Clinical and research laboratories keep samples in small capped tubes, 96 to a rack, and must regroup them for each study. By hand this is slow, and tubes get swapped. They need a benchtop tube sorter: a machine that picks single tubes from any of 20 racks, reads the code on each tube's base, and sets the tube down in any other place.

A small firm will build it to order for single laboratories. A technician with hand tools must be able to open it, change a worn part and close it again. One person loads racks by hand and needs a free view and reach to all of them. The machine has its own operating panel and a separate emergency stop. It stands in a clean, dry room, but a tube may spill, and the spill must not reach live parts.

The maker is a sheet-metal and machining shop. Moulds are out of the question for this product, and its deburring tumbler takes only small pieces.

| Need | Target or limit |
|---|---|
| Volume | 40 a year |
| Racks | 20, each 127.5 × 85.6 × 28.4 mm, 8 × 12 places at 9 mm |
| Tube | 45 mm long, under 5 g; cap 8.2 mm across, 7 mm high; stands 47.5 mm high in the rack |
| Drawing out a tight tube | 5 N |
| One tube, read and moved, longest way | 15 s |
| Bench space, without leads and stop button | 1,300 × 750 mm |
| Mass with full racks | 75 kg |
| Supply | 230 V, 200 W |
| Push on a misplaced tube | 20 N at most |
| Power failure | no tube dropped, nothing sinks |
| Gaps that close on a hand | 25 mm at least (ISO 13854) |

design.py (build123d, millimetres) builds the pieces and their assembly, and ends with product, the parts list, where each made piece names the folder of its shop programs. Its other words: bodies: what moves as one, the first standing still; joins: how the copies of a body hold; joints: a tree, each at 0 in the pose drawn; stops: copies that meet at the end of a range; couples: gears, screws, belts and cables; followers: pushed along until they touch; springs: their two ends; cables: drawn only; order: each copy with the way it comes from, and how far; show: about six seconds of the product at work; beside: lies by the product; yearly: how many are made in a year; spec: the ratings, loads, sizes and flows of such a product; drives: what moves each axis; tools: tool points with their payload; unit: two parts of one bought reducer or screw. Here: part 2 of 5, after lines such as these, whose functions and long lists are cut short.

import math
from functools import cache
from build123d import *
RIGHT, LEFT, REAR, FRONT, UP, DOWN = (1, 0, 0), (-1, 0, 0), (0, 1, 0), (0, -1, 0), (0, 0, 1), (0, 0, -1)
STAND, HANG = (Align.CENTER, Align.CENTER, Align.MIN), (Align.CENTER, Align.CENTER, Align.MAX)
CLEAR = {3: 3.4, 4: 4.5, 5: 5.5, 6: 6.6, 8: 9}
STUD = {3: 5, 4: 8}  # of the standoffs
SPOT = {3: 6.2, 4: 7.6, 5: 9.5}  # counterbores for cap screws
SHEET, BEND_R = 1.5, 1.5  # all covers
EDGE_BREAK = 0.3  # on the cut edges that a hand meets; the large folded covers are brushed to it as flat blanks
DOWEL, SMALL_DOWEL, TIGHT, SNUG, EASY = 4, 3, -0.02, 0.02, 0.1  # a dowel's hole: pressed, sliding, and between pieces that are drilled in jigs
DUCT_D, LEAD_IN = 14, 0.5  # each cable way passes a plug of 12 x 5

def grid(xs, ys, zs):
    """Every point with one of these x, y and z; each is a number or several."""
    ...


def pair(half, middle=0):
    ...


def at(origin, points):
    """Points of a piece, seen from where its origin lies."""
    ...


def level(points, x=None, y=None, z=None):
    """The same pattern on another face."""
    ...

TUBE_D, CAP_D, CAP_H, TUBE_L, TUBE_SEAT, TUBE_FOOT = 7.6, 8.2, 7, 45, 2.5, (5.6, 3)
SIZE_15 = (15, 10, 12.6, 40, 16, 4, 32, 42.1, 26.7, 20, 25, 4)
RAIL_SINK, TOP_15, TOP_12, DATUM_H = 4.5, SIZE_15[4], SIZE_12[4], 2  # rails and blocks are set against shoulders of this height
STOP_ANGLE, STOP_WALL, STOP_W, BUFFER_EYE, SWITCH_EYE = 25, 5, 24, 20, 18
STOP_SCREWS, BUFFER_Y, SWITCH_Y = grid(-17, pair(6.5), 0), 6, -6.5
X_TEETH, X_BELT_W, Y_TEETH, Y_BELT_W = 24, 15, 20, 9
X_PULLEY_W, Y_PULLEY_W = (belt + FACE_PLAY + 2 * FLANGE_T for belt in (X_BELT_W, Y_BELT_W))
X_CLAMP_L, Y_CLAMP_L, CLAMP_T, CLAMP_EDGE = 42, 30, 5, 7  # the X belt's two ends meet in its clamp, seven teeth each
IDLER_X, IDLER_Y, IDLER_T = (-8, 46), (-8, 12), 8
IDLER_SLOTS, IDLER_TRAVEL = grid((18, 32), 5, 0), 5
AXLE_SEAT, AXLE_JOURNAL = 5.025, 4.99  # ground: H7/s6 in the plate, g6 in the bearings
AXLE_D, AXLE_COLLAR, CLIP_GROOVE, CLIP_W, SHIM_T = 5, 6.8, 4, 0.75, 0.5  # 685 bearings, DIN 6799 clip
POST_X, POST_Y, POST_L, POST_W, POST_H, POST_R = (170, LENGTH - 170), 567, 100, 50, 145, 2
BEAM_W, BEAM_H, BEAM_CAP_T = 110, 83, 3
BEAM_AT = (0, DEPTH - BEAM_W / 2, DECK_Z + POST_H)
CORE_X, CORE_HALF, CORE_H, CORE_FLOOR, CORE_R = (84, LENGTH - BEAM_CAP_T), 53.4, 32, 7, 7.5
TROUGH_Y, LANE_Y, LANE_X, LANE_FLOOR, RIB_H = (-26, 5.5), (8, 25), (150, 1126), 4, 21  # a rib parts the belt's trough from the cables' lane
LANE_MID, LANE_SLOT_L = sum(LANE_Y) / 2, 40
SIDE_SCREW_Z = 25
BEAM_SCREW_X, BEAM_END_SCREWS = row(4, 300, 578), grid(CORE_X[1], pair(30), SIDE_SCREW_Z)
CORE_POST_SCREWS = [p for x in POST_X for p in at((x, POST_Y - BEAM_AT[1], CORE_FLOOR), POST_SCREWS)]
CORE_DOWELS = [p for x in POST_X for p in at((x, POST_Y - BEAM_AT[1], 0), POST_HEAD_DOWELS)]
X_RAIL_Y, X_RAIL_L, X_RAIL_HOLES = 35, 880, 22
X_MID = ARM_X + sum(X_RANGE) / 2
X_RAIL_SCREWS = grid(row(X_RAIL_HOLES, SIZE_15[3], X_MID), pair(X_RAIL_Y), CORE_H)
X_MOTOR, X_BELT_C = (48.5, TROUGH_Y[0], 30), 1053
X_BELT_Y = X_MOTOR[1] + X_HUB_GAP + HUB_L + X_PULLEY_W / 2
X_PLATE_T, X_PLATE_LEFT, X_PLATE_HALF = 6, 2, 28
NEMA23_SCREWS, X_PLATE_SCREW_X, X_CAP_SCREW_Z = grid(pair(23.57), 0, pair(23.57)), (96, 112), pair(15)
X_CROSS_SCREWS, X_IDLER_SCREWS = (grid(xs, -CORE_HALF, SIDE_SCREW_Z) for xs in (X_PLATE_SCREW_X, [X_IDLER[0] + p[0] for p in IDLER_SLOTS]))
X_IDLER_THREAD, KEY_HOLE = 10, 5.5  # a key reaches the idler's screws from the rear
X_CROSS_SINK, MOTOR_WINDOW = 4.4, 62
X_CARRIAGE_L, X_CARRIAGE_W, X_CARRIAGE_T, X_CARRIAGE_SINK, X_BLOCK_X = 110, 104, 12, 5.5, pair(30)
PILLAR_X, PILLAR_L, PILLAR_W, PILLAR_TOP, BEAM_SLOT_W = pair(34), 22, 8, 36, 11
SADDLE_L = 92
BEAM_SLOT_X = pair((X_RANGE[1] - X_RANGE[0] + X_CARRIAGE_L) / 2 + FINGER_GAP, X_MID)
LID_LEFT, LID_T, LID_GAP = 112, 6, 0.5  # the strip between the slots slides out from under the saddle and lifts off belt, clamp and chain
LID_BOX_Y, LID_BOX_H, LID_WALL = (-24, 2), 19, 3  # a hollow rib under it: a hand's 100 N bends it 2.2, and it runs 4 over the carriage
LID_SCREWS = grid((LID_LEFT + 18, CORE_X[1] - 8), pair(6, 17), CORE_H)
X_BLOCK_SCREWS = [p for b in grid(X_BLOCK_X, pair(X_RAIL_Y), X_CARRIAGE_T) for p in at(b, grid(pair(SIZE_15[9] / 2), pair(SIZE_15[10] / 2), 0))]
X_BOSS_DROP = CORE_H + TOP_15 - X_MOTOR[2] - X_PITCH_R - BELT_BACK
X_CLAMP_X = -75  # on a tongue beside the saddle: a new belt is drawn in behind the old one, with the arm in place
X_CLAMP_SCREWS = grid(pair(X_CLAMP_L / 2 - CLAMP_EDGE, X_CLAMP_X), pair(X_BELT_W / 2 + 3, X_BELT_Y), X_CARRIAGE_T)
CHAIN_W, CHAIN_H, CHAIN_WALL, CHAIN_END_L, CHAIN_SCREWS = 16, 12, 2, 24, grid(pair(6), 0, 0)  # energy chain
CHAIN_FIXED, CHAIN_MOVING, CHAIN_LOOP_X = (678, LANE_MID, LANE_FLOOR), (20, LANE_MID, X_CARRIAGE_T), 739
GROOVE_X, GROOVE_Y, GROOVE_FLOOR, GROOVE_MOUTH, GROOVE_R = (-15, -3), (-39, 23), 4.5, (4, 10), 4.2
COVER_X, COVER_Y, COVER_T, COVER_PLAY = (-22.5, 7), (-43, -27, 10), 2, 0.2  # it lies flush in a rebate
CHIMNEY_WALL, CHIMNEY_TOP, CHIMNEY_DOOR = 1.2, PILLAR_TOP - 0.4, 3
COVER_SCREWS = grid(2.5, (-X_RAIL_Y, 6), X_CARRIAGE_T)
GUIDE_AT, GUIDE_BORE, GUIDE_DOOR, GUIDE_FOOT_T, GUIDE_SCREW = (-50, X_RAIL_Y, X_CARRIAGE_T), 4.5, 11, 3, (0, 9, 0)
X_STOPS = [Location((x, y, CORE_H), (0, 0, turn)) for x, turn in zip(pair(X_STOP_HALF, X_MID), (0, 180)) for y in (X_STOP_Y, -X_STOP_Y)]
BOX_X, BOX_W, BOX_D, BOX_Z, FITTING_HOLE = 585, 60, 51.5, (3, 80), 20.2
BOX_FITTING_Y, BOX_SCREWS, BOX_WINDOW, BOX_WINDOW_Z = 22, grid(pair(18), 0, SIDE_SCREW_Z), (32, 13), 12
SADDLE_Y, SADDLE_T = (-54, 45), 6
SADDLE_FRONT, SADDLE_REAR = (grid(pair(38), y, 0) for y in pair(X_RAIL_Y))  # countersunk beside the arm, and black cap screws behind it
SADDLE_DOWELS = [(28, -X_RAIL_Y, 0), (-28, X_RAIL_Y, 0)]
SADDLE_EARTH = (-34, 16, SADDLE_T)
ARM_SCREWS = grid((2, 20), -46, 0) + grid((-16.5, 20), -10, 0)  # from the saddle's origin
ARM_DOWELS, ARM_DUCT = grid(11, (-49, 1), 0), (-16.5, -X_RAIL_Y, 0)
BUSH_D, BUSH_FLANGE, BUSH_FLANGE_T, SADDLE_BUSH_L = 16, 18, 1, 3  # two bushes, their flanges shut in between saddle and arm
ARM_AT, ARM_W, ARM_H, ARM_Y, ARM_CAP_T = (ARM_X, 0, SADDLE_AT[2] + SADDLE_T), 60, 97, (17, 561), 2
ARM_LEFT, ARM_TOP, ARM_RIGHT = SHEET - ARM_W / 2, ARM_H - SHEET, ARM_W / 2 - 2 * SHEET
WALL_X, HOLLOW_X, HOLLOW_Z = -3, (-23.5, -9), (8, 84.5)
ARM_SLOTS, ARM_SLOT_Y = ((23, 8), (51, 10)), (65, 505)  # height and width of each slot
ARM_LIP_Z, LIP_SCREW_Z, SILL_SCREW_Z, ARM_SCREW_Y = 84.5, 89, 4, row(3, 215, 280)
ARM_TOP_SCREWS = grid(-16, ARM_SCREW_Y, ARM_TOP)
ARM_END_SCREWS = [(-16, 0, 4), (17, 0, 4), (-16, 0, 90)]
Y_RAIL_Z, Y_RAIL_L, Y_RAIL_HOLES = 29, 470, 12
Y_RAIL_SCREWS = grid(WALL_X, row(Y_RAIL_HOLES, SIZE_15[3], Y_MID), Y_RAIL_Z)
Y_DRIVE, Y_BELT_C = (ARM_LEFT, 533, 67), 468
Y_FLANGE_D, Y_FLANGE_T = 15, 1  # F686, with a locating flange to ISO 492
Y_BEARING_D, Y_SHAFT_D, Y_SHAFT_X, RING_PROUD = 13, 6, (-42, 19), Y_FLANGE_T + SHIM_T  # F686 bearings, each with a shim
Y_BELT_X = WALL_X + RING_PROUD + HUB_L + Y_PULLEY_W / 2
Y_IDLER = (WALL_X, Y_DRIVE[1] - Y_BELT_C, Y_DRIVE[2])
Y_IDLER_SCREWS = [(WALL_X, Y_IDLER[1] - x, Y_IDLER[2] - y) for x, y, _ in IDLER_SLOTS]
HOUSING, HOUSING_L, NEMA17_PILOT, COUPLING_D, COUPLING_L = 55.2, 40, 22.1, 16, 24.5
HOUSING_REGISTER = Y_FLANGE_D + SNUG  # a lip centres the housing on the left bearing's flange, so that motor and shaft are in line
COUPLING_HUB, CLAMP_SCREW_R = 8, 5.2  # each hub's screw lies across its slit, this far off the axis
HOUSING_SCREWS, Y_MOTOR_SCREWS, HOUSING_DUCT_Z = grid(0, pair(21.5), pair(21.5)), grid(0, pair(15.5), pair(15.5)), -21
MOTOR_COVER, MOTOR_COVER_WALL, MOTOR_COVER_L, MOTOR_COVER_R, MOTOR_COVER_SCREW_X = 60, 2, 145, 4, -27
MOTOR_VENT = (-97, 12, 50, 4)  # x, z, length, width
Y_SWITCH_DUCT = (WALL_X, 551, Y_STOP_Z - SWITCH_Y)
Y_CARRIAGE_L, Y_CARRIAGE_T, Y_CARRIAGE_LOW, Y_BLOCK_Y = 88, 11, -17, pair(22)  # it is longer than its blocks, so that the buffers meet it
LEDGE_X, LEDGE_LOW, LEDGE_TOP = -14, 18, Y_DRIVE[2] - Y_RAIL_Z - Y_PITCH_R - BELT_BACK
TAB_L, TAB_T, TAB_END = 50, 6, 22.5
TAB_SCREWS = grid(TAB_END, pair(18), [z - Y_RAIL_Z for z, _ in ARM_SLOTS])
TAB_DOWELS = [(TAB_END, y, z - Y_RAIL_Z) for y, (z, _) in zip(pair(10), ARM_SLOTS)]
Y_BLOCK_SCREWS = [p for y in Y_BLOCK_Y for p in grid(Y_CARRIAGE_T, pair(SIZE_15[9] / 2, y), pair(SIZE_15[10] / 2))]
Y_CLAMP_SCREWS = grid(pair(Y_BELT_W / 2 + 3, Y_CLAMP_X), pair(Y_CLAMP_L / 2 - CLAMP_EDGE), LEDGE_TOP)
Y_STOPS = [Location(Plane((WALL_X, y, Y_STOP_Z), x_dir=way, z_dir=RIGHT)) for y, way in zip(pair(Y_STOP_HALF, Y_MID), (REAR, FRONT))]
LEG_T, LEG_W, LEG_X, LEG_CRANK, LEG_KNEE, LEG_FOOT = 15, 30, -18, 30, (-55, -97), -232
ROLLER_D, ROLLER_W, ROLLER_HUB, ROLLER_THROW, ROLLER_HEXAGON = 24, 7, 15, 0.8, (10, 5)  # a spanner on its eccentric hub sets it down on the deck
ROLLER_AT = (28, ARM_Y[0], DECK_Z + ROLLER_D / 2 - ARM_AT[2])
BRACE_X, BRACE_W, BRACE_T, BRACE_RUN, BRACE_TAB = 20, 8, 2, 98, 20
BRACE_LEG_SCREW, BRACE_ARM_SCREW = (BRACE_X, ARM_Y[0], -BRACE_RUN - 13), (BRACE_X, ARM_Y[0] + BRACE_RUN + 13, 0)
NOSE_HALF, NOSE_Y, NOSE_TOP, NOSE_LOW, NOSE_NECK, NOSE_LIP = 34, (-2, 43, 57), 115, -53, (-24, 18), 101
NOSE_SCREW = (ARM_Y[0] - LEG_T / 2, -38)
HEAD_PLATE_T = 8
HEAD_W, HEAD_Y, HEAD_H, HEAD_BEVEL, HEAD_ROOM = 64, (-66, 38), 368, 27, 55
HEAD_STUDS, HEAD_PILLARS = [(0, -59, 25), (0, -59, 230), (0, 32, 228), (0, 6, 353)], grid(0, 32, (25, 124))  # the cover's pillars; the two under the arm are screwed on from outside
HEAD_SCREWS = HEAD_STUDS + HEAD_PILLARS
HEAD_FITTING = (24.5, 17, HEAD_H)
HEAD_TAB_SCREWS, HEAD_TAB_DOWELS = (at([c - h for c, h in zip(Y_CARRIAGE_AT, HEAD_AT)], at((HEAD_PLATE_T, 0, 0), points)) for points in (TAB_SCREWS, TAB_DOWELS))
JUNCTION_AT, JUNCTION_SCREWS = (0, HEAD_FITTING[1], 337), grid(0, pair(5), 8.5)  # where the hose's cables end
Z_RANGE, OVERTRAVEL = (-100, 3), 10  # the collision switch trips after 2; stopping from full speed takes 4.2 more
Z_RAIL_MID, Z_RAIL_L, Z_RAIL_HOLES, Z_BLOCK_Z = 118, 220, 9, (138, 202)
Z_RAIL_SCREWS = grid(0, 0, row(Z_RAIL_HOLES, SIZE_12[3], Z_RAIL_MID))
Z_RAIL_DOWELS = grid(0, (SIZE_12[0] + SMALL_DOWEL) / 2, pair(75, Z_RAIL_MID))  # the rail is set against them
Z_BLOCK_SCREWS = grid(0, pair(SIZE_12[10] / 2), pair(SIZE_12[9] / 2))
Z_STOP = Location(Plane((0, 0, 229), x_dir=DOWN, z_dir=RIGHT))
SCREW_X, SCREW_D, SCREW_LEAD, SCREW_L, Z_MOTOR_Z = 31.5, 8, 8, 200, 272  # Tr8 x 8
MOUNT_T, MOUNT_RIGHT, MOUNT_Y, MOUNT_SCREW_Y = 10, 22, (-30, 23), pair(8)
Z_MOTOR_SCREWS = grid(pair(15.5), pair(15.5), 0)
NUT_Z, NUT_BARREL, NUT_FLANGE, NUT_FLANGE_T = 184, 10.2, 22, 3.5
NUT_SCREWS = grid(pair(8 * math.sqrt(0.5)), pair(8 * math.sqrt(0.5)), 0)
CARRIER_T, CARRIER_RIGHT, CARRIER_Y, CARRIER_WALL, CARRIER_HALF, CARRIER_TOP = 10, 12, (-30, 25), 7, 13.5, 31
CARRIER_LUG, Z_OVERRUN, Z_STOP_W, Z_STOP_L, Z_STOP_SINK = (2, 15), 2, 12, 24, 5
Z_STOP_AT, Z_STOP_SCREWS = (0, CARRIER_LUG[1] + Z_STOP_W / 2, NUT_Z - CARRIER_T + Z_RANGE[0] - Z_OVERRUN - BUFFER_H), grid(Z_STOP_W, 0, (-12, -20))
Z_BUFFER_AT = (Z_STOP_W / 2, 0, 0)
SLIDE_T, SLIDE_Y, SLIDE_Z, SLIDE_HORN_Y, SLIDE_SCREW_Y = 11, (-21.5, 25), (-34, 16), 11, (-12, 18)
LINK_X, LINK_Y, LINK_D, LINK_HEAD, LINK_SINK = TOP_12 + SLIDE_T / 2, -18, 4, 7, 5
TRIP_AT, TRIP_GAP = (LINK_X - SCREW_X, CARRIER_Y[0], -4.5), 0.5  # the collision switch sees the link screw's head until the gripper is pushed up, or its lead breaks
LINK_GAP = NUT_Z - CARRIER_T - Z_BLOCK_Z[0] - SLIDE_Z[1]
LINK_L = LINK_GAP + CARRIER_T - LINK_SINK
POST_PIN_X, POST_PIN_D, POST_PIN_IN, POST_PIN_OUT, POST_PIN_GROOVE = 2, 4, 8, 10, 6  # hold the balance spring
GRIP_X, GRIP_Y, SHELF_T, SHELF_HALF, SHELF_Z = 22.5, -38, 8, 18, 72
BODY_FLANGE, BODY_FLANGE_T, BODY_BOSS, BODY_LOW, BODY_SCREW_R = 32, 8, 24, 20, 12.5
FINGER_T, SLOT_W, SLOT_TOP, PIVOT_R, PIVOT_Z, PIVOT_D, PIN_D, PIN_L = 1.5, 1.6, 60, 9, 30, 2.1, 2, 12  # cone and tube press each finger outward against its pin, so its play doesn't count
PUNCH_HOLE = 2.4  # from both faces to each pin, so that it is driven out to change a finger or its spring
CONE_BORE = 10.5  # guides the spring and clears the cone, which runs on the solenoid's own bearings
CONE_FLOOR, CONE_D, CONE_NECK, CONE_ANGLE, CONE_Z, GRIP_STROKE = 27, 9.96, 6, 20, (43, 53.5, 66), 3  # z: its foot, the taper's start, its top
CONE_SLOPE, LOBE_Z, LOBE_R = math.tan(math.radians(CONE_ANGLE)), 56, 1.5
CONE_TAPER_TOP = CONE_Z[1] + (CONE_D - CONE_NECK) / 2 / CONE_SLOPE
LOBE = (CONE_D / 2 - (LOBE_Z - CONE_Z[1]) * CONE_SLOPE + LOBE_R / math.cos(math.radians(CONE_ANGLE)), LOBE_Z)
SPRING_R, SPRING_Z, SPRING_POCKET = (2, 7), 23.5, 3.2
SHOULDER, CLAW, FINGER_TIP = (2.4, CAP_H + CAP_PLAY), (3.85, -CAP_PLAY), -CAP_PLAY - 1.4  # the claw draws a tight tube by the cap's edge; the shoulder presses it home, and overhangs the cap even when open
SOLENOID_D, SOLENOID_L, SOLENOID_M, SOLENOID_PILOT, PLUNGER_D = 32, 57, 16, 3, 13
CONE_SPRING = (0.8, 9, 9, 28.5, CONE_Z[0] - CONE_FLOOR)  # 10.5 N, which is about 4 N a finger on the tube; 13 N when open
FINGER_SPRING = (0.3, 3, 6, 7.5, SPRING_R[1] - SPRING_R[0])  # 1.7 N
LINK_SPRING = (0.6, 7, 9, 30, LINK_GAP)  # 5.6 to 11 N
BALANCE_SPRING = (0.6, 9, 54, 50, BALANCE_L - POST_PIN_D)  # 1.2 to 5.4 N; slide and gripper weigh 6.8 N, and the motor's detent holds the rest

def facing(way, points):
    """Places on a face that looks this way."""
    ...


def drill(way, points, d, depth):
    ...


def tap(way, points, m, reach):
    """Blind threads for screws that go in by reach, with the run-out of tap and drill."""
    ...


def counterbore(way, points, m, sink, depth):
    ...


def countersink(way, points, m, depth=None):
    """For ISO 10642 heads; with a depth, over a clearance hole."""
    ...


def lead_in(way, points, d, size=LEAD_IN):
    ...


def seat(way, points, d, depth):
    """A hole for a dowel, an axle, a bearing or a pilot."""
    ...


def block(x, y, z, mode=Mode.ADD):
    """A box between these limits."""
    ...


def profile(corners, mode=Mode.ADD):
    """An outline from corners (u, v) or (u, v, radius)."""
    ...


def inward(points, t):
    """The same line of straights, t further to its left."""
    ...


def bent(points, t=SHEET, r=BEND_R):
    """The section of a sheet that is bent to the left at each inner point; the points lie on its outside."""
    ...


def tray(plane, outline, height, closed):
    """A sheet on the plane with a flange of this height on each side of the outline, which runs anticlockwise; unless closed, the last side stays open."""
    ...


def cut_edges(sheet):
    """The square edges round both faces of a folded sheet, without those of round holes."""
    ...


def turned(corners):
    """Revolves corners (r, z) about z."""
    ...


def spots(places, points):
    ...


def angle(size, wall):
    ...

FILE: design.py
X_SHOULDER_Y = (X_RAIL_Y + SIZE_15[0] / 2, CORE_HALF)


def lane_outline(length, middle):
    with Locations((middle, LANE_MID)):
        RectangleRounded(length, LANE_Y[1] - LANE_Y[0], CORE_R)


def make_beam_core():
    front_land = CORE_HALF + TROUGH_Y[0]
    with BuildPart() as core:
        block(CORE_X, pair(CORE_HALF), (0, CORE_H))
        for side in (1, -1):  # the rails' shoulders
            block(pair(X_RAIL_L / 2, X_MID), sorted(side * y for y in X_SHOULDER_Y), (CORE_H, CORE_H + DATUM_H))
        block(CORE_X, TROUGH_Y, (CORE_FLOOR, CORE_H), Mode.SUBTRACT)
        with BuildSketch(Plane.XY.offset(LANE_FLOOR)):
            lane_outline(LANE_X[1] - LANE_X[0], sum(LANE_X) / 2)
        extrude(amount=CORE_H, mode=Mode.SUBTRACT)
        block(LANE_X, (TROUGH_Y[1], LANE_MID), (RIB_H, CORE_H), Mode.SUBTRACT)
        with BuildSketch():  # cable way from the left post
            lane_outline(LANE_SLOT_L, POST_X[0])
        extrude(amount=LANE_FLOOR, mode=Mode.SUBTRACT)
        with BuildSketch(Plane.XZ.offset(-CORE_HALF)):  # and to the hose box
            with Locations((BOX_X, BOX_WINDOW_Z)):
                SlotOverall(*BOX_WINDOW)
        extrude(amount=CORE_HALF - LANE_Y[1], mode=Mode.SUBTRACT)
        tap(UP, X_RAIL_SCREWS, 3, 6.5)
        tap(UP, spots(X_STOPS, STOP_SCREWS), 3, 5)
        drill(UP, CORE_POST_SCREWS, CLEAR[5], CORE_FLOOR)
        drill(UP, [(x, y, CORE_H) for x, y, _ in CORE_POST_SCREWS if y > LANE_Y[1]], SPOT[5], CORE_H - CORE_FLOOR)
        seat(DOWN, CORE_DOWELS, DOWEL + EASY, 6)
        tap(FRONT, grid(BEAM_SCREW_X, -CORE_HALF, SIDE_SCREW_Z), 4, 6.5)
        tap(REAR, grid(BEAM_SCREW_X, CORE_HALF, SIDE_SCREW_Z) + at((BOX_X, CORE_HALF, 0), BOX_SCREWS), 4, 6.5)
        counterbore(FRONT, X_CROSS_SCREWS, 4, X_CROSS_SINK, front_land)
        drill(FRONT, X_IDLER_SCREWS, SPOT[4], front_land - X_IDLER_THREAD)  # lets the tap in
        drill(FRONT, X_IDLER_SCREWS, 4, front_land)
        drill(REAR, level(X_IDLER_SCREWS, y=CORE_HALF), KEY_HOLE, CORE_HALF - TROUGH_Y[1])
        tap(RIGHT, BEAM_END_SCREWS, 4, 7)
        tap(UP, LID_SCREWS, 4, STUD[4])
        drill(UP, at(CHAIN_FIXED, CHAIN_SCREWS), 3, LANE_FLOOR)
    return core.part


SLOT_INNER, SLOT_OUTER = pair(BEAM_SLOT_W / 2, X_RAIL_Y)
LID_SECTION = [(-SLOT_INNER, 0, 0.5), (-SLOT_INNER, -LID_WALL, 0.5), (LID_BOX_Y[0], -LID_WALL, 2), (LID_BOX_Y[0], -LID_BOX_H, 2), (LID_BOX_Y[1], -LID_BOX_H, 2), (LID_BOX_Y[1], -LID_T, 2),
               (SLOT_INNER, -LID_T, 0.5), (SLOT_INNER, 0, 0.5)]
LID_VOID = [(LID_BOX_Y[0] + LID_WALL, -LID_WALL, 1), (LID_BOX_Y[0] + LID_WALL, LID_WALL - LID_BOX_H, 1), (LID_BOX_Y[1] - LID_WALL, LID_WALL - LID_BOX_H, 1), (LID_BOX_Y[1] - LID_WALL, -LID_WALL, 1)]
LID_X = (LID_LEFT, CORE_X[1] - LID_GAP)


def make_beam_lid():
    with BuildPart() as lid:
        with BuildSketch(Plane.YZ.offset(LID_X[0])):
            profile(LID_SECTION)
            profile(LID_VOID, Mode.SUBTRACT)
        extrude(amount=LID_X[1] - LID_X[0])
        countersink(UP, level(LID_SCREWS, z=0), 4, LID_T)
    return lid.part


def make_beam_cover(edge_break=EDGE_BREAK):
    half, seam, (left, right) = BEAM_W / 2, SLOT_INNER + LID_GAP, BEAM_SLOT_X
    edge = [(LID_LEFT - LID_GAP, seam), (left, seam), (left, SLOT_OUTER), (right, SLOT_OUTER), (right, seam), (CORE_X[1], seam)]  # round the lid and one slot
    with BuildPart() as cover:
        with BuildSketch(Plane.YZ):
            bent([(half, 0), (half, BEAM_H), (-half, BEAM_H), (-half, 0)])
        extrude(amount=CORE_X[1])
        with BuildSketch(Plane.XY.offset(BEAM_H)):
            profile(edge + [(x, -y) for x, y in edge[::-1]])
        extrude(amount=-SHEET, mode=Mode.SUBTRACT)
        drill(FRONT, grid(BEAM_SCREW_X, -half, SIDE_SCREW_Z), CLEAR[4], BEAM_W)
        drill(REAR, at((BOX_X, half, 0), BOX_SCREWS), CLEAR[4], SHEET)
        drill(REAR, level(X_IDLER_SCREWS, y=half), KEY_HOLE, SHEET)
        block(pair(BOX_WINDOW[0] / 2 + 1, BOX_X), (half - SHEET, half), (0, 20), Mode.SUBTRACT)  # cable way to the hose box
        block(pair(MOTOR_WINDOW / 2, X_MOTOR[0]), (-half, SHEET - half), (0, X_MOTOR[2] + MOTOR_WINDOW / 2), Mode.SUBTRACT)
        if edge_break:
            chamfer(cut_edges(cover), edge_break)
    return cover.part


def make_beam_end_cap():
    half, r = BEAM_W / 2, BEND_R + SHEET
    with BuildPart() as cap:
        with BuildSketch(Plane.YZ):
            profile([(-half, 0, 1), (half, 0, 1), (half, BEAM_H, r), (-half, BEAM_H, r)])
        extrude(amount=BEAM_CAP_T)
        drill(LEFT, level(BEAM_END_SCREWS, x=0), CLEAR[4], BEAM_CAP_T)
    return cap.part


X_CAP_SCREWS = grid(X_PLATE_LEFT, X_MOTOR[1] + X_PLATE_T / 2, [X_MOTOR[2] + z for z in X_CAP_SCREW_Z])


def make_beam_motor_cap():
    with BuildPart() as cap:
        with BuildSketch(Plane.XZ):
            bent([(X_PLATE_LEFT - SHEET, BEAM_H - BEND_R - SHEET), (X_PLATE_LEFT - SHEET, 0), (CORE_X[0] - 1, 0)])
        extrude(amount=CORE_HALF - 0.4, both=True)
        drill(RIGHT, X_CAP_SCREWS, CLEAR[3], SHEET)
    return cap.part


def make_x_motor_plate():
    left, shoulder, tail = X_PLATE_LEFT - X_MOTOR[0], CORE_X[0] - 2 - X_MOTOR[0], X_PLATE_SCREW_X[1] + 10 - X_MOTOR[0]
    screw_z = SIDE_SCREW_Z - X_MOTOR[2]
    with BuildPart() as plate:
        with BuildSketch(Plane.XZ):
            profile([(left, -X_PLATE_HALF, 3), (shoulder, -X_PLATE_HALF, 3), (shoulder, screw_z - 10, 4.5), (tail, screw_z - 10, 3), (tail, screw_z + 12, 3),
                     (shoulder, screw_z + 12, 4.5), (shoulder, X_PLATE_HALF, 3), (left, X_PLATE_HALF, 3)])
        extrude(amount=-X_PLATE_T)
        seat(FRONT, [(0, 0, 0)], 38.2, X_PLATE_T)  # NEMA 23 pilot
        drill(FRONT, NEMA23_SCREWS + grid([x - X_MOTOR[0] for x in X_PLATE_SCREW_X], 0, screw_z), 4, X_PLATE_T)
        tap(LEFT, grid(left, X_PLATE_T / 2, X_CAP_SCREW_Z), 3, 4.5)
    return plate.part


def make_idler_plate():
    """Slides on two screws; a jack screw bears on the outer one and tightens the belt."""
    with BuildPart() as plate:
        with BuildSketch():
            with Locations((sum(IDLER_X) / 2, sum(IDLER_Y) / 2)):
                RectangleRounded(IDLER_X[1] - IDLER_X[0], IDLER_Y[1] - IDLER_Y[0], 2)
            with Locations(*IDLER_SLOTS):
                SlotCenterToCenter(IDLER_TRAVEL, CLEAR[4], mode=Mode.SUBTRACT)
        extrude(amount=IDLER_T)
        seat(UP, [(0, 0, IDLER_T)], AXLE_D, IDLER_T)
        drill(RIGHT, [JACK_AT], 4, IDLER_X[1] - IDLER_SLOTS[1][0] - IDLER_TRAVEL / 2)
    return plate.part


JACK_AT = (IDLER_X[1], IDLER_SLOTS[1][1], IDLER_T / 2)
X_COLLAR, Y_COLLAR = X_BELT_Y - X_PULLEY_W / 2 - TROUGH_Y[0] - IDLER_T, Y_BELT_X - Y_PULLEY_W / 2 - WALL_X - IDLER_T


def idler_axle(collar, width):
    """Pressed into the idler plate; the bearings and a shim lie between its collar and a clip."""
    seat, journal, groove = AXLE_SEAT / 2, AXLE_JOURNAL / 2, collar + width + SHIM_T
    end = groove + CLIP_W + 1.5
    turned([(0, -IDLER_T + 0.5), (seat - 0.3, -IDLER_T + 0.5), (seat, 1 - IDLER_T), (seat, 0), (AXLE_COLLAR / 2, 0), (AXLE_COLLAR / 2, collar), (journal, collar), (journal, groove),
            (CLIP_GROOVE / 2, groove), (CLIP_GROOVE / 2, groove + CLIP_W), (journal, groove + CLIP_W), (journal, end - 0.3), (journal - 0.3, end), (0, end)])


def make_x_idler_axle():
    with BuildPart() as axle:
        idler_axle(X_COLLAR, X_PULLEY_W)
    return axle.part


def make_y_idler_axle():
    with BuildPart() as axle:
        idler_axle(Y_COLLAR, Y_PULLEY_W)
    return axle.part


def make_stop_bracket():
    with BuildPart() as bracket:
        with BuildSketch(Plane.XZ):
            profile([(-u, v) for u, v in angle(STOP_ANGLE, STOP_WALL)])
        extrude(amount=STOP_W / 2, both=True)
        drill(DOWN, STOP_SCREWS, CLEAR[3], STOP_WALL)
        drill(RIGHT, [(0, BUFFER_Y, BUFFER_EYE)], 3, STOP_WALL)
        drill(RIGHT, [(0, SWITCH_Y, SWITCH_EYE)], 5, STOP_WALL)
    return bracket.part


GROOVE_OUTLINE = [(GROOVE_X[0], GROOVE_Y[0], GROOVE_R), (GROOVE_X[1], GROOVE_Y[0], GROOVE_R), (GROOVE_X[1], GROOVE_MOUTH[1], 2), (*GROOVE_MOUTH, GROOVE_R), (GROOVE_MOUTH[0], GROOVE_Y[1], GROOVE_R),
                  (GROOVE_X[0], GROOVE_Y[1], GROOVE_R)]


def cover_outline(play):
    """The rebate over the groove, less this much all round."""
    left, right, side = COVER_X[0] + play, COVER_X[1] - play, GROOVE_X[0] + play
    front, step, rear, r = COVER_Y[0] + play, COVER_Y[1] - play, COVER_Y[2] - play, GROOVE_R - play
    return [(left, front, r), (right, front, r), (right, rear, r), (side, rear, r), (side, step, 1 + play), (left, step, r)]


def make_x_carriage():
    (left, right), (front, rear), (near, far) = pair(X_CARRIAGE_L / 2), pair(X_CARRIAGE_W / 2), pair(X_BELT_W / 2 + 7.5, X_BELT_Y)
    tip, datum = X_CLAMP_X - X_CLAMP_L / 2, SIZE_15[6] / 2 - X_RAIL_Y
    with BuildPart() as carriage:
        with BuildSketch():
            profile([(left, front, 4), (right, front, 4), (right, rear, 4), (left, rear, 4), (left, far, 7.5), (tip, far, 2), (tip, near, 2), (left, near, 7.5)])
        extrude(amount=X_CARRIAGE_T)
        with BuildSketch():  # pillars through the cover's slots
            with Locations(*grid(PILLAR_X, pair(X_RAIL_Y), 0)):
                SlotOverall(PILLAR_L, PILLAR_W)
        extrude(amount=PILLAR_TOP)
        with BuildSketch():  # boss on the belt's back
            with Locations((X_CLAMP_X, X_BELT_Y)):
                RectangleRounded(X_CLAMP_L, X_BELT_W + 12, 2)
        extrude(amount=-X_BOSS_DROP)
        block(pair(36), (datum, datum + 4), (-DATUM_H, 0))  # the front blocks' shoulder
        for outline, floor in ((GROOVE_OUTLINE, GROOVE_FLOOR), (cover_outline(0), X_CARRIAGE_T - COVER_T)):  # the Y leads' way under the lid's rib
            with BuildSketch(Plane.XY.offset(floor)):
                profile(outline)
            extrude(amount=X_CARRIAGE_T - floor, mode=Mode.SUBTRACT)
        counterbore(UP, X_BLOCK_SCREWS, 3, X_CARRIAGE_SINK, X_CARRIAGE_T)
        counterbore(UP, X_CLAMP_SCREWS, 3, X_CARRIAGE_SINK, X_CARRIAGE_T + X_BOSS_DROP)
        tap(UP, level(SADDLE_FRONT + SADDLE_REAR, z=PILLAR_TOP), 4, 10)
        seat(UP, level(SADDLE_DOWELS, z=PILLAR_TOP), DOWEL + TIGHT, 9)
        tap(UP, at(CHAIN_MOVING, CHAIN_SCREWS), 3, 4)
        tap(UP, at((0, 0, -COVER_T), COVER_SCREWS), 3, 4)
        tap(UP, at(GUIDE_AT, [GUIDE_SCREW]), 3, 5)
    return carriage.part


def make_lead_duct():
    """Covers the carriage's groove; its chimney is as wide as a pillar, and ends under the saddle's bush."""
    left, right, floor = COVER_X[0] + COVER_PLAY, GROOVE_X[1] + CHIMNEY_WALL, X_CARRIAGE_T - COVER_T
    with BuildPart() as duct:
        with BuildSketch(Plane.XY.offset(floor)):
            profile(cover_outline(COVER_PLAY))
        extrude(amount=COVER_T)
        for wall, mode in ((0, Mode.ADD), (CHIMNEY_WALL, Mode.SUBTRACT)):
            with BuildSketch(Plane.XY.offset(floor)):
                with Locations(((left + right) / 2, -X_RAIL_Y)):
                    RectangleRounded(right - left - 2 * wall, PILLAR_W - 2 * wall, 2 - wall)
            extrude(amount=CHIMNEY_TOP - floor, mode=mode)
        block((GROOVE_X[0] + 1, GROOVE_X[1] - 1), (-X_RAIL_Y, COVER_Y[1] - 1), (floor, X_CARRIAGE_T + CHIMNEY_DOOR), Mode.SUBTRACT)  # room for the leads' bend
        drill(UP, COVER_SCREWS, CLEAR[3], COVER_T)
    return duct.part


def make_wire_guide():
    """Stands in line with the rear pillars, and is as wide; its foot lies against the end and the side of the nearer one."""
    half, end, rear = PILLAR_W / 2, PILLAR_X[0] - PILLAR_L / 2 - GUIDE_AT[0] - COVER_PLAY, GUIDE_SCREW[1] + PILLAR_W / 2
    side = half + COVER_PLAY
    with BuildPart() as guide:
        with BuildSketch():
            profile([(-half, -half, 2), (end, -half), (end, side), (14, side), (14, side + 4, 2), (half, rear, 2), (-half, rear, 2)])
        extrude(amount=GUIDE_FOOT_T)
        with BuildSketch():
            RectangleRounded(PILLAR_W, PILLAR_W, 2)
        extrude(amount=CHIMNEY_TOP - X_CARRIAGE_T)
        drill(DOWN, [(0, 0, 0)], GUIDE_BORE, CHIMNEY_TOP)
        block(pair(GUIDE_BORE / 2), (-half, 0), (0, GUIDE_DOOR), Mode.SUBTRACT)  # the wire comes in here
        drill(DOWN, [GUIDE_SCREW], CLEAR[3], GUIDE_FOOT_T)
    return guide.part


def make_hose_box():
    """Its origin lies on the beam cover's rear face."""
    half, (low, top) = BOX_W / 2, BOX_Z
    with BuildPart() as box:
        tray(Plane.XZ.offset(-BOX_D), [(-half, low), (half, low), (half, top), (-half, top)], BOX_D, True)
        drill(REAR, level(BOX_SCREWS, y=BOX_D), CLEAR[4], SHEET)
        drill(UP, [(0, BOX_FITTING_Y, top)], FITTING_HOLE, SHEET)
    return box.part


# ---------------------------------------------------------------- arm and Y axis


def make_saddle():
    with BuildPart() as saddle:
        with BuildSketch():
            with Locations((0, sum(SADDLE_Y) / 2)):
                RectangleRounded(SADDLE_L, SADDLE_Y[1] - SADDLE_Y[0], 4)
        extrude(amount=SADDLE_T)
        countersink(UP, level(SADDLE_FRONT, z=SADDLE_T), 4, SADDLE_T)
        drill(DOWN, SADDLE_REAR, CLEAR[4], SADDLE_T)
        countersink(DOWN, ARM_SCREWS, 5, SADDLE_T)
        seat(UP, level(ARM_DOWELS, z=SADDLE_T), DOWEL + TIGHT, SADDLE_T)
        seat(DOWN, SADDLE_DOWELS, DOWEL + SNUG, SADDLE_T)
        drill(UP, [SADDLE_EARTH], 4, SADDLE_T)
        drill(DOWN, [ARM_DUCT], BUSH_D, SADDLE_T)
        drill(UP, level([ARM_DUCT], z=SADDLE_T), BUSH_FLANGE + 0.5, 2 * BUSH_FLANGE_T + 0.1)
    return saddle.part


def arm_section(stock=0):
    """With a shoulder under the rail; the stock is skimmed off both."""
    wall, step, shoulder = WALL_X + stock, WALL_X + DATUM_H, Y_RAIL_Z - SIZE_15[0] / 2 + stock
    return [(ARM_LEFT, 0, 1), (ARM_RIGHT, 0), (ARM_RIGHT, HOLLOW_Z[0], 1), (step, HOLLOW_Z[0]), (step, shoulder), (wall, shoulder), (wall, ARM_TOP), (ARM_LEFT, ARM_TOP, 2)]


ARM_VOID = [(HOLLOW_X[0], HOLLOW_Z[0], 1), (HOLLOW_X[1], HOLLOW_Z[0], 1), (HOLLOW_X[1], HOLLOW_Z[1], 1), (HOLLOW_X[0], HOLLOW_Z[1], 1)]


def make_arm_core():
    wall, left_wall, floor, saddle = WALL_X - HOLLOW_X[1], HOLLOW_X[0] - ARM_LEFT, HOLLOW_Z[0], (0, BEAM_AT[1], 0)
    with BuildPart() as core:
        with BuildSketch(Plane.XZ.offset(-ARM_Y[1])):
            profile(arm_section())
            profile(ARM_VOID, Mode.SUBTRACT)
        extrude(amount=ARM_Y[1] - ARM_Y[0])
        drill(RIGHT, Y_RAIL_SCREWS + spots(Y_STOPS, STOP_SCREWS), 3, wall)
        drill(RIGHT, Y_IDLER_SCREWS, 4, wall)
        drill(RIGHT, [Y_SWITCH_DUCT], DUCT_D, wall)
        seat(LEFT, [Y_DRIVE], Y_BEARING_D - 0.01, WALL_X - ARM_LEFT)  # press fits
        lead_in(RIGHT, level([Y_DRIVE], x=WALL_X), Y_BEARING_D - 0.01)
        tap(RIGHT, grid(WALL_X, ARM_SCREW_Y, LIP_SCREW_Z), 3, 5)
        tap(RIGHT, grid(ARM_RIGHT, ARM_SCREW_Y, SILL_SCREW_Z), 3, 4.5)
        drill(LEFT, [p for p in at(Y_DRIVE, HOUSING_SCREWS) if p[2] < HOLLOW_Z[1]], 4, left_wall)
        tap(LEFT, [p for p in at(Y_DRIVE, HOUSING_SCREWS) if p[2] > HOLLOW_Z[1]], 4, 5)
        drill(LEFT, at(Y_DRIVE, [(0, 0, HOUSING_DUCT_Z)]), DUCT_D, left_wall)
        tap(UP, ARM_TOP_SCREWS, 3, 4.5)
        drill(DOWN, at(saddle, ARM_SCREWS), 5, floor)
        seat(DOWN, at(saddle, ARM_DOWELS), DOWEL + SNUG, floor)
        drill(DOWN, at(saddle, [ARM_DUCT]), BUSH_D, floor + 1)
        drill(DOWN, [BRACE_ARM_SCREW], 3, floor)
        tap(FRONT, level(ARM_END_SCREWS, y=ARM_Y[0]), 4, 6)
        tap(REAR, level(ARM_END_SCREWS, y=ARM_Y[1]), 4, 6)
    return core.part


def make_arm_cover():
    half = ARM_W / 2
    with BuildPart() as cover:
        with BuildSketch(Plane.XZ.offset(-ARM_Y[1])):
            bent([(half, ARM_LIP_Z), (half, ARM_H), (-half, ARM_H), (-half, 0)])
        extrude(amount=ARM_Y[1] - ARM_Y[0])
        block((-half, BEND_R + SHEET - half), (Y_DRIVE[1] - MOTOR_COVER / 2 - 0.5, ARM_Y[1]), (0, ARM_H), Mode.SUBTRACT)  # room for the Y drive
        drill(RIGHT, grid(half, ARM_SCREW_Y, LIP_SCREW_Z), CLEAR[3], SHEET)
        drill(DOWN, ARM_TOP_SCREWS, CLEAR[3], SHEET)
    return cover.part

def make_slotted_cover():
    with BuildPart() as cover:
        with BuildSketch(Plane.YZ):
            profile([(ARM_Y[0], 0), (ARM_Y[1], 0), (ARM_Y[1], ARM_TOP - BEND_R), (ARM_Y[0], ARM_TOP - BEND_R)])
            for z, width in ARM_SLOTS:
                with Locations((sum(ARM_SLOT_Y) / 2, z)):
                    RectangleRounded(ARM_SLOT_Y[1] - ARM_SLOT_Y[0], width, 3, mode=Mode.SUBTRACT)
        extrude(amount=SHEET)
        drill(LEFT, grid(0, ARM_SCREW_Y, (SILL_SCREW_Z, LIP_SCREW_Z)), CLEAR[3], SHEET)
    return cover.part


def make_arm_end_cap():
    with BuildPart() as cap:
        with BuildSketch(Plane.XZ):
            profile([(ARM_LEFT, -0, 1), (ARM_W / 2, 0, 1), (ARM_W / 2, ARM_H, BEND_R + SHEET), (ARM_LEFT, ARM_H, 1)])
        extrude(amount=-ARM_CAP_T)
        drill(FRONT, ARM_END_SCREWS, CLEAR[4], ARM_CAP_T)
    return cap.part


HOUSING_SINK, Y_MOTOR_SINK, COUPLING_KEY = 5, 9, (-RING_PROUD - COUPLING_HUB / 2, CLAMP_SCREW_R)


def make_y_drive_housing():
    half = HOUSING / 2
    with BuildPart() as housing:
        with BuildSketch(Plane.YZ):  # with a cable way along its underside
            profile([(half, -half, 3), (half, half, 3), (-half, half, 3), (-half, -half, 3), (-8, -half), (-8, 8 - half, 6.5), (8, 8 - half, 6.5), (8, -half)])
        extrude(amount=-HOUSING_L)
        seat(LEFT, [(-HOUSING_L, 0, 0)], NEMA17_PILOT, HOUSING_L - Y_FLANGE_T)
        drill(RIGHT, [(0, 0, 0)], HOUSING_REGISTER, Y_FLANGE_T)
        lead_in(RIGHT, [(0, 0, 0)], HOUSING_REGISTER, EDGE_BREAK)
        counterbore(RIGHT, Y_MOTOR_SCREWS, 3, Y_MOTOR_SINK, HOUSING_L)
        counterbore(LEFT, level(HOUSING_SCREWS, x=-HOUSING_L), 4, HOUSING_SINK, HOUSING_L)
        tap(FRONT, [(MOTOR_COVER_SCREW_X, -half, 0)], 3, 4)
        tap(REAR, [(MOTOR_COVER_SCREW_X, half, 0)], 3, 4)
        drill(UP, [(*COUPLING_KEY, half)], 6, half - 5)  # a straight key reaches the coupling's clamp screw
    return housing.part


Y_SHAFT_L, Y_JOURNAL, Y_FLAT_L, FLAT_DEPTH = Y_SHAFT_X[1] - Y_SHAFT_X[0], Y_SHAFT_D - 0.01, 20, 0.5


def make_y_drive_shaft():
    with BuildPart() as shaft:
        Cylinder(Y_JOURNAL / 2, Y_SHAFT_L, align=STAND)
        chamfer(shaft.edges().filter_by(GeomType.CIRCLE), 0.4)
        block(pair(Y_SHAFT_D), (Y_SHAFT_D / 2 - FLAT_DEPTH, Y_SHAFT_D), (Y_SHAFT_L - Y_FLAT_L, Y_SHAFT_L), Mode.SUBTRACT)  # for the pulley's set screw
    return shaft.part


def make_y_motor_cover():
    x, z, length, width = MOTOR_VENT
    inside = MOTOR_COVER - 2 * MOTOR_COVER_WALL
    with BuildPart() as cover:
        with BuildSketch(Plane.YZ):
            RectangleRounded(MOTOR_COVER, MOTOR_COVER, MOTOR_COVER_R)
            RectangleRounded(inside, inside, MOTOR_COVER_R - MOTOR_COVER_WALL, mode=Mode.SUBTRACT)
        extrude(amount=-MOTOR_COVER_L)
        with BuildSketch(Plane.XZ.offset(MOTOR_COVER / 2)):
            with Locations((x, z)):
                SlotOverall(length, width)
        extrude(amount=-MOTOR_COVER_WALL, mode=Mode.SUBTRACT)
        drill(FRONT, [(MOTOR_COVER_SCREW_X, -MOTOR_COVER / 2, 0)], CLEAR[3], MOTOR_COVER)
    return cover.part


def make_y_motor_lid():
    with BuildPart() as lid:
        with BuildSketch(Plane.YZ):
            RectangleRounded(MOTOR_COVER, MOTOR_COVER, MOTOR_COVER_R)
        extrude(amount=-MOTOR_COVER_WALL)
    return lid.part


def make_y_carriage():
    half, datum, slope = Y_CARRIAGE_L / 2, SIZE_15[6] / 2, 20
    with BuildPart() as carriage:
        with BuildSketch(Plane.YZ.offset(-DATUM_H)):  # the top corners slope away from the pulleys
            profile([(-half, Y_CARRIAGE_LOW, 2), (half, Y_CARRIAGE_LOW, 2), (half, slope), (slope, LEDGE_TOP), (-slope, LEDGE_TOP), (-half, slope)])
        extrude(amount=Y_CARRIAGE_T + DATUM_H)
        block((-DATUM_H, 0), pair(half), (Y_CARRIAGE_LOW, datum), Mode.SUBTRACT)  # leaves a shoulder over the blocks
        block((LEDGE_X, 0), pair(Y_CLAMP_L / 2), (LEDGE_LOW, LEDGE_TOP))  # ledge under the belt
        for z, _ in ARM_SLOTS:  # tabs through the cover's slots
            block((Y_CARRIAGE_T, TAB_END), pair(TAB_L / 2), pair(TAB_T / 2, z - Y_RAIL_Z))
        counterbore(RIGHT, Y_BLOCK_SCREWS, 3, 4.5, Y_CARRIAGE_T)
        tap(RIGHT, TAB_SCREWS, 3, 8)
        seat(RIGHT, TAB_DOWELS, SMALL_DOWEL + TIGHT, 7)
        tap(UP, Y_CLAMP_SCREWS, 3, 6)
    return carriage.part


LEG_SINK, ROLLER_SCREW = 5, (ROLLER_AT[0] + ROLLER_THROW, 0, ROLLER_AT[2])


def make_leg():
    left, right, (upper, lower) = LEG_X, LEG_X + LEG_W, LEG_KNEE
    with BuildPart() as leg:
        with BuildSketch(Plane.XZ):  # its head closes the arm's front end
            profile([(ARM_LEFT, ARM_TOP, 2), (ARM_LEFT, -1, 2), (left, -14, 8), (left, upper - 5, 10), (left + LEG_CRANK, lower - 5, 10), (left + LEG_CRANK, LEG_FOOT, 6),
                     (right + LEG_CRANK, LEG_FOOT, 6), (right + LEG_CRANK, lower + 5, 10), (right, upper - 3, 8), (right, -10, 8), (-ARM_LEFT, -2, 2), (-ARM_LEFT, ARM_TOP, 2)])
        extrude(amount=LEG_T)
        counterbore(FRONT, level(ARM_END_SCREWS, y=-LEG_T), 4, LEG_SINK, LEG_T)
        drill(REAR, [(WALL_X + JACK_AT[2], 0, Y_IDLER[2] - JACK_AT[1])], CLEAR[4], LEG_T)  # a key reaches the Y belt's jack screw
        tap(REAR, [ROLLER_SCREW], 5, 10)
        tap(REAR, level([BRACE_LEG_SCREW], y=0), 3, 6)
        tap(LEFT, [(left, -LEG_T / 2, NOSE_SCREW[1])], 3, 6)
        tap(RIGHT, [(right, -LEG_T / 2, NOSE_SCREW[1])], 3, 6)
    return leg.part


def make_brace():
    """Its origin lies in the corner between leg and arm."""
    with BuildPart() as brace:
        with BuildSketch(Plane.YZ):
            bent([(BRACE_RUN + BRACE_TAB, 0), (BRACE_RUN, 0), (0, -BRACE_RUN), (0, -BRACE_RUN - BRACE_TAB)], BRACE_T, BRACE_T)
        extrude(amount=BRACE_W / 2, both=True)
        corner = (-BRACE_X, -ARM_Y[0], 0)
        drill(FRONT, at(corner, [BRACE_LEG_SCREW]), CLEAR[3], BRACE_T)
        drill(UP, at(corner, [BRACE_ARM_SCREW]), CLEAR[3], BRACE_T)
    return brace.part


def make_nose():
    front, back, lip = NOSE_Y
    left, right = NOSE_NECK
    room, neck = ARM_W / 2 + 0.5, pair(LEG_W / 2 + 0.2, LEG_X + LEG_W / 2)
    with BuildPart() as nose:
        with BuildSketch(Plane.XZ.offset(-front)):
            profile([(-NOSE_HALF, NOSE_TOP, 4), (-NOSE_HALF, -2, 10), (left, -22, 10), (left, NOSE_LOW, 3), (right, NOSE_LOW, 3), (right, -16, 3), (NOSE_HALF, -10, 3), (NOSE_HALF, NOSE_TOP, 4)])
        extrude(amount=front - lip)
        chamfer(nose.edges().group_by(Axis.Y)[0], 1.5)
        block(pair(ARM_W), (back, lip), (NOSE_LOW, NOSE_LIP), Mode.SUBTRACT)  # leaves a lip over the arm
        with BuildSketch(Plane.XZ.offset(-ARM_Y[0] + LEG_T + 0.3)):  # room for leg and arm
            profile([(-room, ARM_H + 0.5), (-room, -2), (neck[0], -19), (neck[0], NOSE_LOW), (neck[1], NOSE_LOW), (neck[1], -16), (neck[1] + 3, -10.5), (room, -4), (room, ARM_H + 0.5)])
        extrude(amount=front - lip, mode=Mode.SUBTRACT)
        drill(LEFT, [(left, *NOSE_SCREW)], CLEAR[3], right - left)
    return nose.part


# ---------------------------------------------------------------- head and Z axis

HEAD_OUTLINE = [(HEAD_Y[1], 0), (HEAD_Y[1], HEAD_H), (HEAD_Y[0] + HEAD_BEVEL, HEAD_H), (HEAD_Y[0], HEAD_H - HEAD_BEVEL), (HEAD_Y[0], 0)]
MOUNT_SCREWS = grid(-HEAD_PLATE_T, MOUNT_SCREW_Y, Z_MOTOR_Z - MOUNT_T / 2)


def make_head_plate():
    with BuildPart() as plate:
        with BuildSketch(Plane.YZ):
            profile([(*p, 1) for p in inward(HEAD_OUTLINE, SHEET + 0.3)])
        extrude(amount=-HEAD_PLATE_T)
        tap(RIGHT, Z_RAIL_SCREWS, 3, 4.5)
        tap(RIGHT, HEAD_STUDS + level(at(Z_STOP_AT, Z_STOP_SCREWS), x=0) + at(JUNCTION_AT, JUNCTION_SCREWS) + spots([Z_STOP], STOP_SCREWS), 3, 5)
        drill(RIGHT, HEAD_PILLARS, CLEAR[3], HEAD_PLATE_T)
        countersink(RIGHT, HEAD_TAB_SCREWS, 3, HEAD_PLATE_T)
        countersink(LEFT, MOUNT_SCREWS, 4, HEAD_PLATE_T)
        seat(LEFT, level(HEAD_TAB_DOWELS, x=-HEAD_PLATE_T), SMALL_DOWEL + SNUG, HEAD_PLATE_T)
        seat(RIGHT, Z_RAIL_DOWELS, SMALL_DOWEL + TIGHT, HEAD_PLATE_T)
    return plate.part


def make_head_cover(edge_break=EDGE_BREAK):
    face = HEAD_ROOM + SHEET
    with BuildPart() as cover:
        tray(Plane((face, 0, 0), x_dir=FRONT, z_dir=LEFT), [(-y, z) for y, z in HEAD_OUTLINE[::-1]], HEAD_W, False)
        drill(RIGHT, level(HEAD_SCREWS, x=face), CLEAR[3], SHEET)
        drill(UP, [HEAD_FITTING], FITTING_HOLE, SHEET)
        if edge_break:  # the rim, and the outside of the seams
            seams = inward(HEAD_OUTLINE, SHEET)[1:-1]
            chamfer([edge for edge in cut_edges(cover) if edge.length > HEAD_BEVEL and all(math.dist(seam, (edge.center().Y, edge.center().Z)) > 0.5 for seam in seams)], edge_break)
    return cover.part


def make_z_motor_mount():
    with BuildPart() as mount:
        block((-SCREW_X, MOUNT_RIGHT), MOUNT_Y, (-MOUNT_T, 0))
        fillet(mount.edges().filter_by(Axis.Z).group_by(Axis.X)[-1], 3)
        seat(UP, [(0, 0, 0)], NEMA17_PILOT, MOUNT_T)
        drill(UP, Z_MOTOR_SCREWS, CLEAR[3], MOUNT_T)
        tap(LEFT, grid(-SCREW_X, MOUNT_SCREW_Y, -MOUNT_T / 2), 4, 8)
        drill(FRONT, [(POST_PIN_X, MOUNT_Y[0], -MOUNT_T / 2)], POST_PIN_D - 0.02, POST_PIN_IN + 2)
    return mount.part


def make_nut_carrier():
    back, lug, (front, rear) = TOP_12 - SCREW_X, CARRIER_LUG[0] - SCREW_X, CARRIER_Y
    with BuildPart() as carrier:
        with BuildSketch():
            profile([(back, front), (CARRIER_RIGHT, front, 3), (CARRIER_RIGHT, rear, 3), (lug, rear, 1), (lug, CARRIER_LUG[1], 1), (back, CARRIER_LUG[1], 7.5)])
        extrude(amount=-CARRIER_T)
        block((back, back + CARRIER_WALL), pair(CARRIER_HALF), (0, CARRIER_TOP))
        seat(UP, [(0, 0, 0)], NUT_BARREL + 0.2, CARRIER_T)
        drill(UP, NUT_SCREWS, CLEAR[3], CARRIER_T)
        drill(UP, [(LINK_X - SCREW_X, LINK_Y, 0)], LINK_D + 0.2, CARRIER_T)
        drill(UP, [(LINK_X - SCREW_X, LINK_Y, 0)], LINK_HEAD + 0.6, LINK_SINK)
        drill(FRONT, [TRIP_AT], 5, LINK_Y - CARRIER_Y[0] - 1)
        drill(LEFT, at((back, 0, Z_BLOCK_Z[1] - NUT_Z), Z_BLOCK_SCREWS), CLEAR[3], CARRIER_WALL)
        drill(FRONT, [(POST_PIN_X, CARRIER_Y[0], -CARRIER_T / 2)], POST_PIN_D - 0.02, POST_PIN_IN + 2)
    return carrier.part


def make_z_stop_block():
    with BuildPart() as stop:
        block((0, Z_STOP_W), pair(Z_STOP_W / 2), (-Z_STOP_L, 0))
        counterbore(RIGHT, Z_STOP_SCREWS, 3, Z_STOP_SINK, Z_STOP_W)
        tap(UP, [Z_BUFFER_AT], 3, 5)
    return stop.part


def make_spring_post():  # set in with retaining compound
    r, neck, (low, high) = POST_PIN_D / 2 - 0.03, POST_PIN_D / 2 - 0.5, pair(1, POST_PIN_GROOVE)
    with BuildPart() as post:
        turned([(0, -POST_PIN_IN), (r - 0.3, -POST_PIN_IN), (r, 0.5 - POST_PIN_IN), (r, low), (neck, low), (neck, high), (r, high), (r, POST_PIN_OUT - 0.3), (r - 0.3, POST_PIN_OUT), (0, POST_PIN_OUT)])
    return post.part


SLIDE_SINK = 4


def make_gripper_slide():
    """Hangs under the nut carrier on the link screw; its horn ends the overtravel."""
    (front, rear), (low, top) = SLIDE_Y, SLIDE_Z
    horn = top + LINK_GAP - OVERTRAVEL
    with BuildPart() as slide:
        with BuildSketch(Plane.YZ):
            profile([(front, low), (rear, low), (rear, horn), (SLIDE_HORN_Y, horn), (SLIDE_HORN_Y, top, 4.5), (front, top)])
        extrude(amount=SLIDE_T)
        counterbore(RIGHT, level(Z_BLOCK_SCREWS, x=SLIDE_T), 3, SLIDE_SINK, SLIDE_T)
        tap(UP, [(SLIDE_T / 2, LINK_Y, top)], 3, 7)
        tap(DOWN, grid(SLIDE_T / 2, SLIDE_SCREW_Y, low), 3, 6)
    return slide.part


SHELF_SCREWS = grid(LINK_X - GRIP_X, [y - GRIP_Y for y in SLIDE_SCREW_Y], 0)
BODY_SCREWS = grid(pair(BODY_SCREW_R), 0, SHELF_T)


def make_gripper_shelf():
    half, (left, right), end = BODY_FLANGE / 2, pair(SLIDE_T / 2, LINK_X - GRIP_X), SLIDE_Y[1] - GRIP_Y
    with BuildPart() as shelf:
        with BuildSketch():
            profile([(-SHELF_HALF, -half, 3), (SHELF_HALF, -half, 3), (SHELF_HALF, half, 3), (right, half, 4.5), (right, end, 2), (left, end, 2), (left, half, 4.5), (-SHELF_HALF, half, 3)])
        extrude(amount=SHELF_T)
        drill(DOWN, [(0, 0, 0)], SOLENOID_M, SHELF_T)  # M16 x 1
        countersink(UP, BODY_SCREWS, 3, SHELF_T)
        drill(DOWN, SHELF_SCREWS, CLEAR[3], SHELF_T)
    return shelf.part


PIN_PLACES = [Rot(0, 0, turn) * Location(Plane((PIVOT_R, -PIN_L / 2, PIVOT_Z), z_dir=REAR)) for turn in (0, 90, 180, 270)]


def make_gripper_body():
    """Its slots lie along its own x and y; it is fitted at 45 degrees."""
    under, screw = SHELF_Z - BODY_FLANGE_T, BODY_SCREW_R * math.sqrt(0.5)
    with BuildPart() as body:
        with BuildSketch(Plane.XY.offset(under)):
            RectangleRounded(BODY_FLANGE, BODY_FLANGE, 3, rotation=45)
        extrude(amount=BODY_FLANGE_T)
        with BuildSketch(Plane.XY.offset(BODY_LOW)) as boss:
            Rectangle(BODY_BOSS, BODY_BOSS)
            chamfer(boss.vertices(), 1.5)
        extrude(amount=under - BODY_LOW)
        for size in ((BODY_BOSS, SLOT_W), (SLOT_W, BODY_BOSS)):
            block(pair(size[0] / 2), pair(size[1] / 2), (BODY_LOW, SLOT_TOP), Mode.SUBTRACT)
        drill(UP, [(0, 0, SHELF_Z)], SOLENOID_M + 0.2, SOLENOID_PILOT + 0.5)
        seat(UP, [(0, 0, SHELF_Z - SOLENOID_PILOT - 0.5)], CONE_BORE, SHELF_Z - SOLENOID_PILOT - 0.5 - CONE_FLOOR)
        tap(UP, [(screw, -screw, SHELF_Z), (-screw, screw, SHELF_Z)], 3, 4)
        for way in (RIGHT, REAR, LEFT, FRONT):  # for the finger springs
            with Locations(*facing(way, [(way[0] * SPRING_R[0], way[1] * SPRING_R[0], SPRING_Z)])):
                Cylinder(SPRING_POCKET / 2, BODY_BOSS / 2, align=STAND, mode=Mode.SUBTRACT)
                Cone(0, SPRING_POCKET / 2, 0.3 * SPRING_POCKET, align=HANG, mode=Mode.SUBTRACT)
        with Locations(*PIN_PLACES):
            Cylinder(PIN_D / 2 - 0.01, PIN_L, align=STAND, mode=Mode.SUBTRACT)
            with Locations((0, 0, 0), (0, 0, (BODY_BOSS + PIN_L) / 2)):
                Cylinder(PUNCH_HOLE / 2, (BODY_BOSS - PIN_L) / 2, align=HANG, mode=Mode.SUBTRACT)
    return body.part


def make_finger():  # flanks, grip, claw and lobe are ground after hardening
    grip, back, inner, outer = CAP_D / 2, CAP_D / 2 + 2.2, SPRING_R[1], PIVOT_R + 2.5
    with BuildPart() as finger:
        with BuildSketch(Plane.XZ):
            profile([(grip, CLAW[1]), CLAW, (CLAW[0], CLAW[1] - 0.5), (grip + 0.5, FINGER_TIP), (back - 0.4, FINGER_TIP), (back, FINGER_TIP + 1), (back, 11, 5), (outer, 22, 3), (outer, 36, 5),
                     (PIVOT_R, LOBE_Z + LOBE_R, 1.5), (LOBE[0], LOBE_Z + LOBE_R), (LOBE[0], LOBE_Z - LOBE_R), (inner - 0.5, LOBE_Z - 4, 2), (inner - 0.5, PIVOT_Z), (inner, CONE_FLOOR), (inner, BODY_LOW, 2),
                     (SHOULDER[0], 11, 1), (*SHOULDER, 0.3), (grip, SHOULDER[1])])
            with Locations(LOBE):  # rides on the cone
                Circle(LOBE_R)
            with Locations((PIVOT_R, PIVOT_Z)):
                Circle(PIVOT_D / 2, mode=Mode.SUBTRACT)
        extrude(amount=FINGER_T / 2, both=True)
    return finger.part


def make_opening_cone():  # hard-chromed, so that it runs dry on the fingers without galling
    (foot, land, top), r, neck = CONE_Z, CONE_D / 2, CONE_NECK / 2
    with BuildPart() as cone:
        turned([(0, foot), (r - 0.3, foot), (r, foot + 0.3), (r, land), (neck, CONE_TAPER_TOP), (neck, top - 0.3), (neck - 0.3, top), (0, top)])
        tap(UP, [(0, 0, top)], 3, 5)
    return cone.part


def coil(wire, outside, coils, free, fitted):
    Cylinder(outside / 2, fitted, align=STAND)
    Cylinder(outside / 2 - wire, fitted, align=STAND, mode=Mode.SUBTRACT)


def make_cone_spring():
    with BuildPart() as spring:
        coil(*CONE_SPRING)
    return spring.part


def make_finger_spring():
    with BuildPart() as spring:
        coil(*FINGER_SPRING)
    return spring.part


def make_overtravel_spring():
    with BuildPart() as spring:
        coil(*LINK_SPRING)
    return spring.part


def make_balance_spring():
    with BuildPart() as spring:
        coil(*BALANCE_SPRING)
    return spring.part


# ---------------------------------------------------------------- bought: fasteners

KEY = {3: 2.5, 4: 3, 5: 4, 6: 5}
SMALL_KEY = {3: 2, 4: 2.5, 5: 3, 6: 4}


def socket(z, across, depth):
    with BuildSketch(Plane.XY.offset(z)) as hexagon:
        RegularPolygon(across / 2, 6, major_radius=False)
    extrude(hexagon.sketch, amount=-depth, mode=Mode.SUBTRACT)


def shank(m, length):
    return [(m / 2, 0.12 * m - length), (0.38 * m, -length), (0, -length)]


def make_cap_screw(m, length):  # ISO 4762
    head = {3: 5.5, 4: 7, 5: 8.5, 6: 10}[m] / 2
    with BuildPart() as screw:
        turned([(0, m), (head - 0.1 * m, m), (head, 0.9 * m), (head, 0), (m / 2, 0), *shank(m, length)])
        socket(m, KEY[m], 0.55 * m)
    return screw.part


def make_button_screw(m, length):  # ISO 7380
    head, high = 0.95 * m, 0.55 * m
    with BuildPart() as screw:
        turned([(0, high), (0.42 * m, high), (0.8 * m, 0.3 * m, m / 2), (head, 0.08 * m), (head, 0), (m / 2, 0), *shank(m, length)])
        socket(high, SMALL_KEY[m], 0.4 * m)
    return screw.part


def make_sunk_screw(m, length):  # ISO 10642
    with BuildPart() as screw:
        turned([(0, 0), (1.12 * m, 0), (m / 2, -0.62 * m), *shank(m, length)])
        socket(0, SMALL_KEY[m], 0.45 * m)
    return screw.part


def make_hex_screw(m, length):  # ISO 4017
    with BuildPart() as screw:
        hexagon({4: 7}[m], 0.7 * m)
        turned([(0, 0), (m / 2, 0), *shank(m, length)])
    return screw.part


def make_set_screw(m, length):  # ISO 4026
    with BuildPart() as screw:
        turned([(0, 0), (m / 2, 0), *shank(m, length)])
        socket(0, m / 2, min(2.5, length / 2))
    return screw.part


def make_link_screw():  # shoulder screw 4 x 25, M3
    with BuildPart() as screw:
        turned([(0, 3), (LINK_HEAD / 2, 3), (LINK_HEAD / 2, 0), (LINK_D / 2, 0), (LINK_D / 2, -LINK_L), (1.5, -LINK_L), *shank(3, LINK_L + 7)])
        socket(3, 2, 1.5)
    return screw.part


def hexagon(across, height, z=0):
    with BuildSketch(Plane.XY.offset(z)) as outline:
        RegularPolygon(across / 2, 6, major_radius=False)
    extrude(outline.sketch, amount=height)


def make_nut(m, across, height):
    with BuildPart() as nut:
        hexagon(across, height)
        drill(DOWN, [(0, 0, 0)], m, height)
    return nut.part


def make_ring(bore, outside, low, top):
    """A washer, shim or spacer."""
    with BuildPart() as ring:
        turned([(bore / 2, low), (outside / 2, low), (outside / 2, top), (bore / 2, top)])
    return ring.part
